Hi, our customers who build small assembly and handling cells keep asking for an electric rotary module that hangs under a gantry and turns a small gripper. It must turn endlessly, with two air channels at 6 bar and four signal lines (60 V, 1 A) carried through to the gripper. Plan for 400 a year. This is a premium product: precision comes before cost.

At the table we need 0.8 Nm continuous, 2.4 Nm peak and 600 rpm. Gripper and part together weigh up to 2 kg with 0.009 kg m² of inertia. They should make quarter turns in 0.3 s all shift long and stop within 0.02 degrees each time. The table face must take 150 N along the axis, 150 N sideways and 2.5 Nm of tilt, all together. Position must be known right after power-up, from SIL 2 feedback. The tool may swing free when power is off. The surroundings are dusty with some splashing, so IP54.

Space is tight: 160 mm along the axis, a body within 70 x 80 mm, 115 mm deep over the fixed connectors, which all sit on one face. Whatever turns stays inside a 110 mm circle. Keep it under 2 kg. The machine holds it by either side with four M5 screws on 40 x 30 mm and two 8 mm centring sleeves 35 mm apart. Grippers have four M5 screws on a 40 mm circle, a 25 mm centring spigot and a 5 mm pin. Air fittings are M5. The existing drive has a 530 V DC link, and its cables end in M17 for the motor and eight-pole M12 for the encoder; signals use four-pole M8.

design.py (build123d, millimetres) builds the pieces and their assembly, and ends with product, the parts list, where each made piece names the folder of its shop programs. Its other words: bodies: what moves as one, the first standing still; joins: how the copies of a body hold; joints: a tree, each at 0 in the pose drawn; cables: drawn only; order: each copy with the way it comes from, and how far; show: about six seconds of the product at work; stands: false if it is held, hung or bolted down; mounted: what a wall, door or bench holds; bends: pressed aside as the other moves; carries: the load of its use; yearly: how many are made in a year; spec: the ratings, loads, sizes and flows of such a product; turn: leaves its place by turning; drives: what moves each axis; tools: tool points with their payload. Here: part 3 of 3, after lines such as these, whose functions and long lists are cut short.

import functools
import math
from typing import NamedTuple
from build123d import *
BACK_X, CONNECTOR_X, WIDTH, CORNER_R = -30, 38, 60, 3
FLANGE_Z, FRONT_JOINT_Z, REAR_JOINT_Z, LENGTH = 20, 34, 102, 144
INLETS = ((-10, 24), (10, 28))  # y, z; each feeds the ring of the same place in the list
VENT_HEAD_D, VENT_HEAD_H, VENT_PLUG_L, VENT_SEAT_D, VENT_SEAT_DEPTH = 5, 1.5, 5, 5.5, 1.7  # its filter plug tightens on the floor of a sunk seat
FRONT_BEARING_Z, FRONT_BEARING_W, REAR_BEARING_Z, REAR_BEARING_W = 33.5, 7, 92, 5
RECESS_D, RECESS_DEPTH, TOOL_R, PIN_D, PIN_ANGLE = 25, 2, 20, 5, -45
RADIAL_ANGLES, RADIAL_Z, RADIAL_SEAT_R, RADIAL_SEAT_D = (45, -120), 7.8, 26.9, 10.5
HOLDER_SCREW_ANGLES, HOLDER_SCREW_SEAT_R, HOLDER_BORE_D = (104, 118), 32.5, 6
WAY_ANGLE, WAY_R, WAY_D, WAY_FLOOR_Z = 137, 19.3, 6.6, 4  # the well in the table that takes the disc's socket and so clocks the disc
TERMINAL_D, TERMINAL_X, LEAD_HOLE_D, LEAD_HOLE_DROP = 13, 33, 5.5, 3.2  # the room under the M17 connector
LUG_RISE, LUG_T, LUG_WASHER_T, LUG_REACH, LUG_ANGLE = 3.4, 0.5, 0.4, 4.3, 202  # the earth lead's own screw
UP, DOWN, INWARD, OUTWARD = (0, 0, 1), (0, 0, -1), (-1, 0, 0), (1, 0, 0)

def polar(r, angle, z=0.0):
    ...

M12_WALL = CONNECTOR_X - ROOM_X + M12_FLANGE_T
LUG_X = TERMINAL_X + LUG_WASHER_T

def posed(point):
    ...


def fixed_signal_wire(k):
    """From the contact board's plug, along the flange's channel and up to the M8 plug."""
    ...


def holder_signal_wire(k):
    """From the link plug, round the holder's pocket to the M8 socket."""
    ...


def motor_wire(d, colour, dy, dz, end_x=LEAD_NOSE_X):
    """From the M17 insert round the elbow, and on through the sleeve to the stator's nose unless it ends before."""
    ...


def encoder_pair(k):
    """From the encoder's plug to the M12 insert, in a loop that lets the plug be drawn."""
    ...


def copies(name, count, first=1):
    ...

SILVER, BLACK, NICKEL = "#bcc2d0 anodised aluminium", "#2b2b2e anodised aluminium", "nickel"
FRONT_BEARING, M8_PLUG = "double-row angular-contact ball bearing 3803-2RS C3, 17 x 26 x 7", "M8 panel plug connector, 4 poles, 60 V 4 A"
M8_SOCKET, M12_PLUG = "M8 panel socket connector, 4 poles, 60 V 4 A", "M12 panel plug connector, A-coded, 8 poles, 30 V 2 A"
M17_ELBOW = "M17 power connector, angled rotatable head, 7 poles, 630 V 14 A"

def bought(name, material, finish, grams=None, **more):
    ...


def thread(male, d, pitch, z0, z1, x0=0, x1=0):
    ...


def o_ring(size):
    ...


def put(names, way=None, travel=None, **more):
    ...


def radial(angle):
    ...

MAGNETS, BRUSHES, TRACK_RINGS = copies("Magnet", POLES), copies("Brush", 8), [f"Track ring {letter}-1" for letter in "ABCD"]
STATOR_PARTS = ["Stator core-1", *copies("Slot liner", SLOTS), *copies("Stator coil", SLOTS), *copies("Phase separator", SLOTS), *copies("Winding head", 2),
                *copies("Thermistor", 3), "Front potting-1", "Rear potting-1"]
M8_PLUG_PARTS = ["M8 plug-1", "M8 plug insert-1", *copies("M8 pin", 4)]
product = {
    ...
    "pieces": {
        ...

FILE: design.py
        "M8 plug insert": bought(M8_PLUG, "PA6", "black plastic", 0.3),
        "M8 pin": bought(M8_PLUG, "brass", "gold", 0.08),
        "M8 nut": bought("panel nut M8 x 0.5", "brass", NICKEL, 0.6, threads=[thread(False, 8, 0.5, 0, 2)]),
        "M12 plug": bought(M12_PLUG, "brass", NICKEL, 4.5, threads=[thread(True, 12, 1, 0, M12_WALL - 0.4)]),
        "M12 insert": bought(M12_PLUG, "PA6", "black plastic", 2),
        # Base and elbow are sold as one connector, whose head swivels aside to bare its screws; they go on one after the other here
        "M17 base": bought("flange base 21.6 x 21.6 for an angled M17 connector", "zinc", NICKEL, 16),
        "M17 elbow": bought(M17_ELBOW, "zinc", NICKEL, 48),
        "M17 insert": bought(M17_ELBOW, "PA6", "black plastic", 3),

        "Flange O-ring": o_ring("60x1.5"), "Shield O-ring": o_ring("54.5x1.5"), "Passage O-ring": o_ring("4x1"), "Plate O-ring": o_ring("12x1"),
        "M8 O-ring": o_ring("6.5x1"), "M17 mouth O-ring": o_ring("15.5x1.5"), "M17 base O-ring": o_ring("14x1.5"),
        "Air plug": bought("blanking plug M5, flat head 10 mm", "steel", NICKEL, 1.8, threads=[thread(True, 5, 0.8, 0, -4.5)]),
        "Plug seal": bought("sealing washer 5 x 10 x 0.6", "rubber NBR", "black rubber", 0.05),
        # The ring nut and threads that turn with the table have threadlocker; set-screw plugs, M8 socket, M12 plug and its screws have sealant. All are plain threads here
        "Port plug": {"bought": "ISO4026 M5x4"},
        "Purge plug": {"bought": "ISO4026 M3x4"},
        "Vent plug": bought("sintered filter plug M3 x 5, flat head 5 mm, 10 um", "sintered stainless steel", "stainless steel", 0.3, threads=[thread(True, 3, 0.5, 0, -VENT_PLUG_L)]),
        "Flange screw": {"bought": "ISO4762 M5x16", "finish": "zinc steel"},
        "Safety washer": bought("serrated safety washer S5, 5.3 x 9", "spring steel", "zinc steel", 0.25),
        "Rear screw": {"bought": "ISO4762 M4x45", "finish": "zinc steel"},
        "Rear washer": bought("serrated safety washer S4, 4.3 x 7", "spring steel", "zinc steel", 0.1),
        "Encoder screw": {"bought": "ISO4762 M4x25"},
        "Holder screw": {"bought": "ISO4762 M3x12", "finish": "zinc steel"},
        "Shaft screw": {"bought": "ISO4762 M2.5x8"},
        "M17 screw": {"bought": "ISO4762 M2.5x8", "finish": "stainless steel"},
        "Board screw": {"bought": "ISO4762 M2.5x5"},
        "Bracket screw": {"bought": "ISO4762 M2.5x5"},
        "Plate screw": {"bought": "ISO4762 M2x6", "finish": "stainless steel"},
        "Cover screw": {"bought": "ISO10642 M3x10", "finish": "stainless steel"},
        "M12 screw": {"bought": "ISO10642 M3x8", "finish": "stainless steel"},
        "Dowel": {"bought": "ISO2338 3x6"},
        "Earth screw": bought("flanged button head screw ISO 7380-2 M5x10", "stainless steel 304", "stainless steel", 2.8, threads=[thread(True, 5, 0.8, 0, -10)]),
        "Earth lug": bought("crimp ring terminal M3, 0.25 to 0.5 mm2, bent 90 deg", "copper", "tin", 0.25),
        "Lug washer": bought("serrated lock washer DIN 6798 A 3.2", "stainless steel 304", "stainless steel", 0.05),
        "Lug screw": {"bought": "ISO4762 M3x6", "finish": "zinc steel"},
        "Earth washer": {"bought": "ISO7089 M5", "finish": "stainless steel"},
        "Earth lock washer": bought("serrated lock washer DIN 6798 A 5.3", "stainless steel 304", "stainless steel", 0.25),
    },
    "bodies": {
        "frame": ["Motor housing-1"],
        "table": ["Table-1", "Shaft-1", "Dowel-3", *copies("Shaft screw", 4), *copies("Passage O-ring", 2), *copies("Port plug", 3), *copies("Air plug", 2, 3), *copies("Plug seal", 2, 3),
                  *copies("Rotary seal", 3), "Key-1", "Rotor carrier-1", *MAGNETS, "Rotor sleeve-1", "Lock nut-1", "Front bearing inner ring-1", "Rear bearing inner ring-1",
                  "Disc insulator-1", "Slip ring disc-1", *TRACK_RINGS, "Socket holder-1", "Holder gasket-1", *copies("Holder screw", 2), "Link socket-1", "Link plug-1",
                  "M8 socket-1", "M8 socket insert-1", "Encoder hub-1", "Encoder screw-1"],
    },
    "joins": [
        ["Stator core-1", "Motor housing-1", "press"], ["Lead sleeve-1", "Motor housing-1", "glue"], ["Wire cover-1", "Front flange-1", "glue"],
        ["Front bearing outer ring-1", "Front flange-1", "press"], ["Table seal-1", "Front flange-1", "press"],
        ["Front bearing inner ring-1", "Shaft-1", "press"], ["Rear bearing inner ring-1", "Shaft-1", "press"],
        ["Dowel-1", "Motor housing-1", "press"], ["Dowel-2", "Motor housing-1", "press"], ["Dowel-3", "Table-1", "press"],
        *([m, "Rotor carrier-1", "glue"] for m in MAGNETS), ["Rotor sleeve-1", "Rotor carrier-1", "glue"],  # its resin also fills round the magnets
        ["Disc insulator-1", "Table-1", "glue"], ["Slip ring disc-1", "Disc insulator-1", "glue"],
        *([p, "Slip ring disc-1", "solder"] for p in [*TRACK_RINGS, "Link socket-1"]), *([p, "Contact board-1", "solder"] for p in [*BRUSHES, "Board header-1"]),
        ["Board plug-1", "Board header-1", "press"], ["Link plug-1", "Link socket-1", "press"], ["Encoder plug-1", "Encoder case-1", "press"],  # pushed in by hand, held by detent ribs
        ["M17 elbow-1", "M17 base-1", "press"],  # the connector's own sealed friction swivel
        ["M8 socket insert-1", "M8 socket-1", "press"], ["M8 plug insert-1", "M8 plug-1", "press"],
        *([p, "M8 plug insert-1", "press"] for p in copies("M8 pin", 4)),
    ],
    "joints": [{"name": "turn", "type": "hinge", "on": "frame", "moves": "table", "at": [0, 0, FRONT_BEARING_Z + FRONT_BEARING_W / 2], "axis": [0, 0, 1]}],
    "bends": [[brush, TRACK_RINGS[k // 2]] for k, brush in enumerate(BRUSHES)],
    # Ratings at the table: the motor gives 1.05 Nm for 34 W of copper loss, and 3 Nm at its peak; seals at 6 bar, bearings and brushes take 0.2 Nm
    "drives": [{"joint": "turn", "by": ["Stator core-1", "Rotor carrier-1"], "rated": 0.8, "peak": 2.4, "speed": 3600, "brake": False}],
    "tools": [{"on": "Table-1", "at": [0, 0, 0], "payload_kg": 2}],
    # Rails, all from the external servo drive and its control, which hold the fuses, and on an emergency stop brake the axis and then remove torque:
    #   motor: 530 V DC link, 1.3 A rated, 3.8 A peak; U, V and W from the M17 connector on 0.34 mm2 leads
    #   earth: from the M17 connector to the lug on the motor housing, whose bare bore grips the stator; a second wire goes to the screw outside.
    #     Serrated washers bite into bare seats under both, and under the corner screws that bond the flange and the encoder housing
    #   thermistors: the drive's PTC input; one in each phase, in series, on two leads from the M17 connector
    #   encoder: 7 to 12 V, 60 mA; supply, sine, cosine and RS-485 from the M12 plug on four twisted pairs
    #   tool signals: 60 V, 1 A; M8 plug, contact board, brushes, track rings, slip ring disc, link connector, M8 socket, pole to like pole
    # Silicone holds the wires in the flange's channel. Behind the M17 and both M8 connectors, 25 mm of slack lies folded; it is drawn taut
    "cables": [
        *(motor_wire(1.3, colour, dy, dz - LEAD_HOLE_DROP) for colour, dy, dz in (("black", -1.3, -0.5), ("brown", 0, -1.3), ("grey", 1.3, -0.5))),
        motor_wire(1.3, "#8fbf26", polar(LUG_REACH, LUG_ANGLE)[0], LUG_RISE + polar(LUG_REACH, LUG_ANGLE)[1], LUG_X + 2),
        *(motor_wire(0.8, "white", dy, 1.2 - LEAD_HOLE_DROP) for dy in (-0.6, 0.6)),
        *(encoder_pair(k) for k in range(4)),
        *(run(k) for run in (fixed_signal_wire, holder_signal_wire) for k in range(4)),
    ],
    "order": [
        {"group": "contacts", "steps": [put("Contact board-1"), put(BRUSHES, DOWN, 12), put("Board header-1", UP, 10)]},
        put("Front flange-1"),
        put(["Front bearing outer ring-1", "Front bearing inner ring-1"], UP, 15), put("Ring nut-1", UP, 10),
        put("@contacts", DOWN, 20), put(copies("Board screw", 2), DOWN, 15), put("Board plug-1", UP, 20), put("Wire cover-1", UP, 15), put("Table seal-1", DOWN, 5),
        {"group": "disc", "steps": [put("Slip ring disc-1"), put(TRACK_RINGS, UP, 5), put("Link socket-1", DOWN, 5)]},
        {"group": "table", "steps": [
            put("Table-1"), put("Dowel-3", UP, 15), put(copies("Passage O-ring", 2), UP, 10), put("Shaft-1", UP, 15), put(copies("Shaft screw", 4), UP, 100),
            put("Disc insulator-1", UP, 95), put("@disc", UP, 105),
            *(put(seal, UP, 90) for seal in copies("Rotary seal", 3))]},
        put("@table", DOWN, 95),
        put("Key-1", radial(0), 10),
        {"group": "rotor", "steps": [put("Rotor carrier-1"), *(put(m, UP, 50) for m in MAGNETS), put("Rotor sleeve-1", UP, 50)]},
        put("@rotor", UP, 70),
        put(["Rear bearing outer ring-1", "Rear bearing inner ring-1"], UP, 15), put("Lock nut-1", UP, 10),
        put("Flange O-ring-1", UP, 75),
        {"group": "stator", "steps": [put(STATOR_PARTS)]},
        {"group": "motor", "steps": [put("Motor housing-1"), put("@stator", DOWN, 70), put("Lead sleeve-1", OUTWARD, 15), put("Dowel-1", DOWN, 10), put("Dowel-2", UP, 10)]},
        put("@motor", UP, 80),
        put(copies("Safety washer", 4), DOWN, 30), put(copies("Flange screw", 4), DOWN, 45),
        {"group": "signal plug", "steps": [put(M8_PLUG_PARTS), put("M8 O-ring-1", INWARD, 8), put("Plug plate-1", INWARD, 8), put("M8 nut-1", INWARD, 8)]},
        put("Plate O-ring-1", OUTWARD, 5), put("@signal plug", OUTWARD, 10), put(copies("Plate screw", 4), OUTWARD, 12),
        put("Lug washer-1", OUTWARD, 10), put("Earth lug-1", OUTWARD, 10), put("Lug washer-2", OUTWARD, 10), put("Lug screw-1", OUTWARD, 15),
        put("M17 base O-ring-1", OUTWARD, 5), put("M17 base-1", OUTWARD, 10), put(copies("M17 screw", 4), OUTWARD, 25),
        put(["M17 elbow-1", "M17 insert-1"], OUTWARD, 10), put("M17 mouth O-ring-1", UP, 15),
        put("Earth lock washer-1", OUTWARD, 5), put("Earth washer-1", OUTWARD, 5), put("Earth screw-1", OUTWARD, 15),
        {"group": "encoder plug", "steps": [put("M12 flange-1"), put(["M12 plug-1", "M12 insert-1"], INWARD, 20), put("M12 gasket-1", OUTWARD, 16)]},
        {"group": "shield", "steps": [
            put("Encoder housing-1"), put("@encoder plug", path=[[-15, 0, 0], [0, 0, 40]]), put(copies("M12 screw", 2), OUTWARD, 10), put("Shield O-ring-1", DOWN, 15)]},
        put("Wave spring-1", UP, 10), put("@shield", UP, 20), put(copies("Rear washer", 4), UP, 10), put(copies("Rear screw", 4), UP, 55),
        {"group": "encoder", "steps": [put(["Encoder case-1", "Encoder hub-1"]), put("Encoder bracket-1", DOWN, 30), put("Bracket screw-1", OUTWARD, 8), put("Bracket screw-2", INWARD, 8)]},
        put("@encoder", UP, 50), put("Encoder screw-1", UP, 55), put(copies("Bracket screw", 2, 3), UP, 45), put("Encoder plug-1", path=[[8, 0, 0], [0, 0, 20]]),
        put("Cover gasket-1", UP, 10), put("Rear cover-1", UP, 10), put(copies("Cover screw", 4), UP, 15),
        put("Link plug-1", radial(WAY_ANGLE), 12), put("Holder gasket-1", radial(WAY_ANGLE), 10),
        {"group": "holder", "steps": [put("Socket holder-1"), put(["M8 socket-1", "M8 socket insert-1"], radial(-90), 16), put("Port plug-3", radial(WAY_ANGLE), 8)]},
        put("@holder", radial(WAY_ANGLE), 20),
        *(put(screw, radial(a), 30) for screw, a in zip(copies("Holder screw", 2), HOLDER_SCREW_ANGLES)),
        put(copies("Port plug", 2), DOWN, 10), put("Purge plug-1", OUTWARD, 10), put("Vent plug-1", INWARD, 10),
        put(copies("Plug seal", 2), OUTWARD, 8), put(copies("Air plug", 2), OUTWARD, 10),
        *(put(f"{piece}-{k}", radial(a), 10) for k, a in enumerate(RADIAL_ANGLES, 3) for piece in ("Plug seal", "Air plug")),
    ],
    "show": [
        {"move": {"turn": 90}, "seconds": 0.8}, {"move": {"turn": 270}, "seconds": 1.2}, {"move": {"turn": 0}, "seconds": 1.4},
        {"move": {"turn": 720}, "seconds": 2.6, "steady": True}],
    "stands": False,
    "mounted": ["Motor housing-1"],
    "carries": [{"on": ["Table-1"], "newtons": 150}],
    "spec": {
        "grams": 1550, "size": [None, None, LENGTH], "volts": 530, "watts": 50, "ip": 54,
        "mates": [["Table-1", "PCD 40"], ["Motor housing-1", "M5"], ["Front flange-1", "M5"]],
        "loads": [  # radial; axial both ways on a tool screw, which also gives a tilt of 3 Nm, above the rated 2.5; peak torque
            {"on": "Table-1", "newtons": 150, "way": list(OUTWARD), "at": [0, 0, 0]},
            *({"on": "Table-1", "newtons": 150, "way": list(way), "at": list(posed((TOOL_R, 0, 0)))} for way in (UP, DOWN)),
            {"joint": "turn", "newton_metres": 2.4}],
        "flows": [{"of": "air", "bar": 6, "bore": 2, "in": [CONNECTOR_X - 5.5, *inlet], "out": list(posed(polar(RADIAL_SEAT_R - 5.5, a, RADIAL_Z)))} for inlet, a in zip(INLETS, RADIAL_ANGLES)],
    },
}
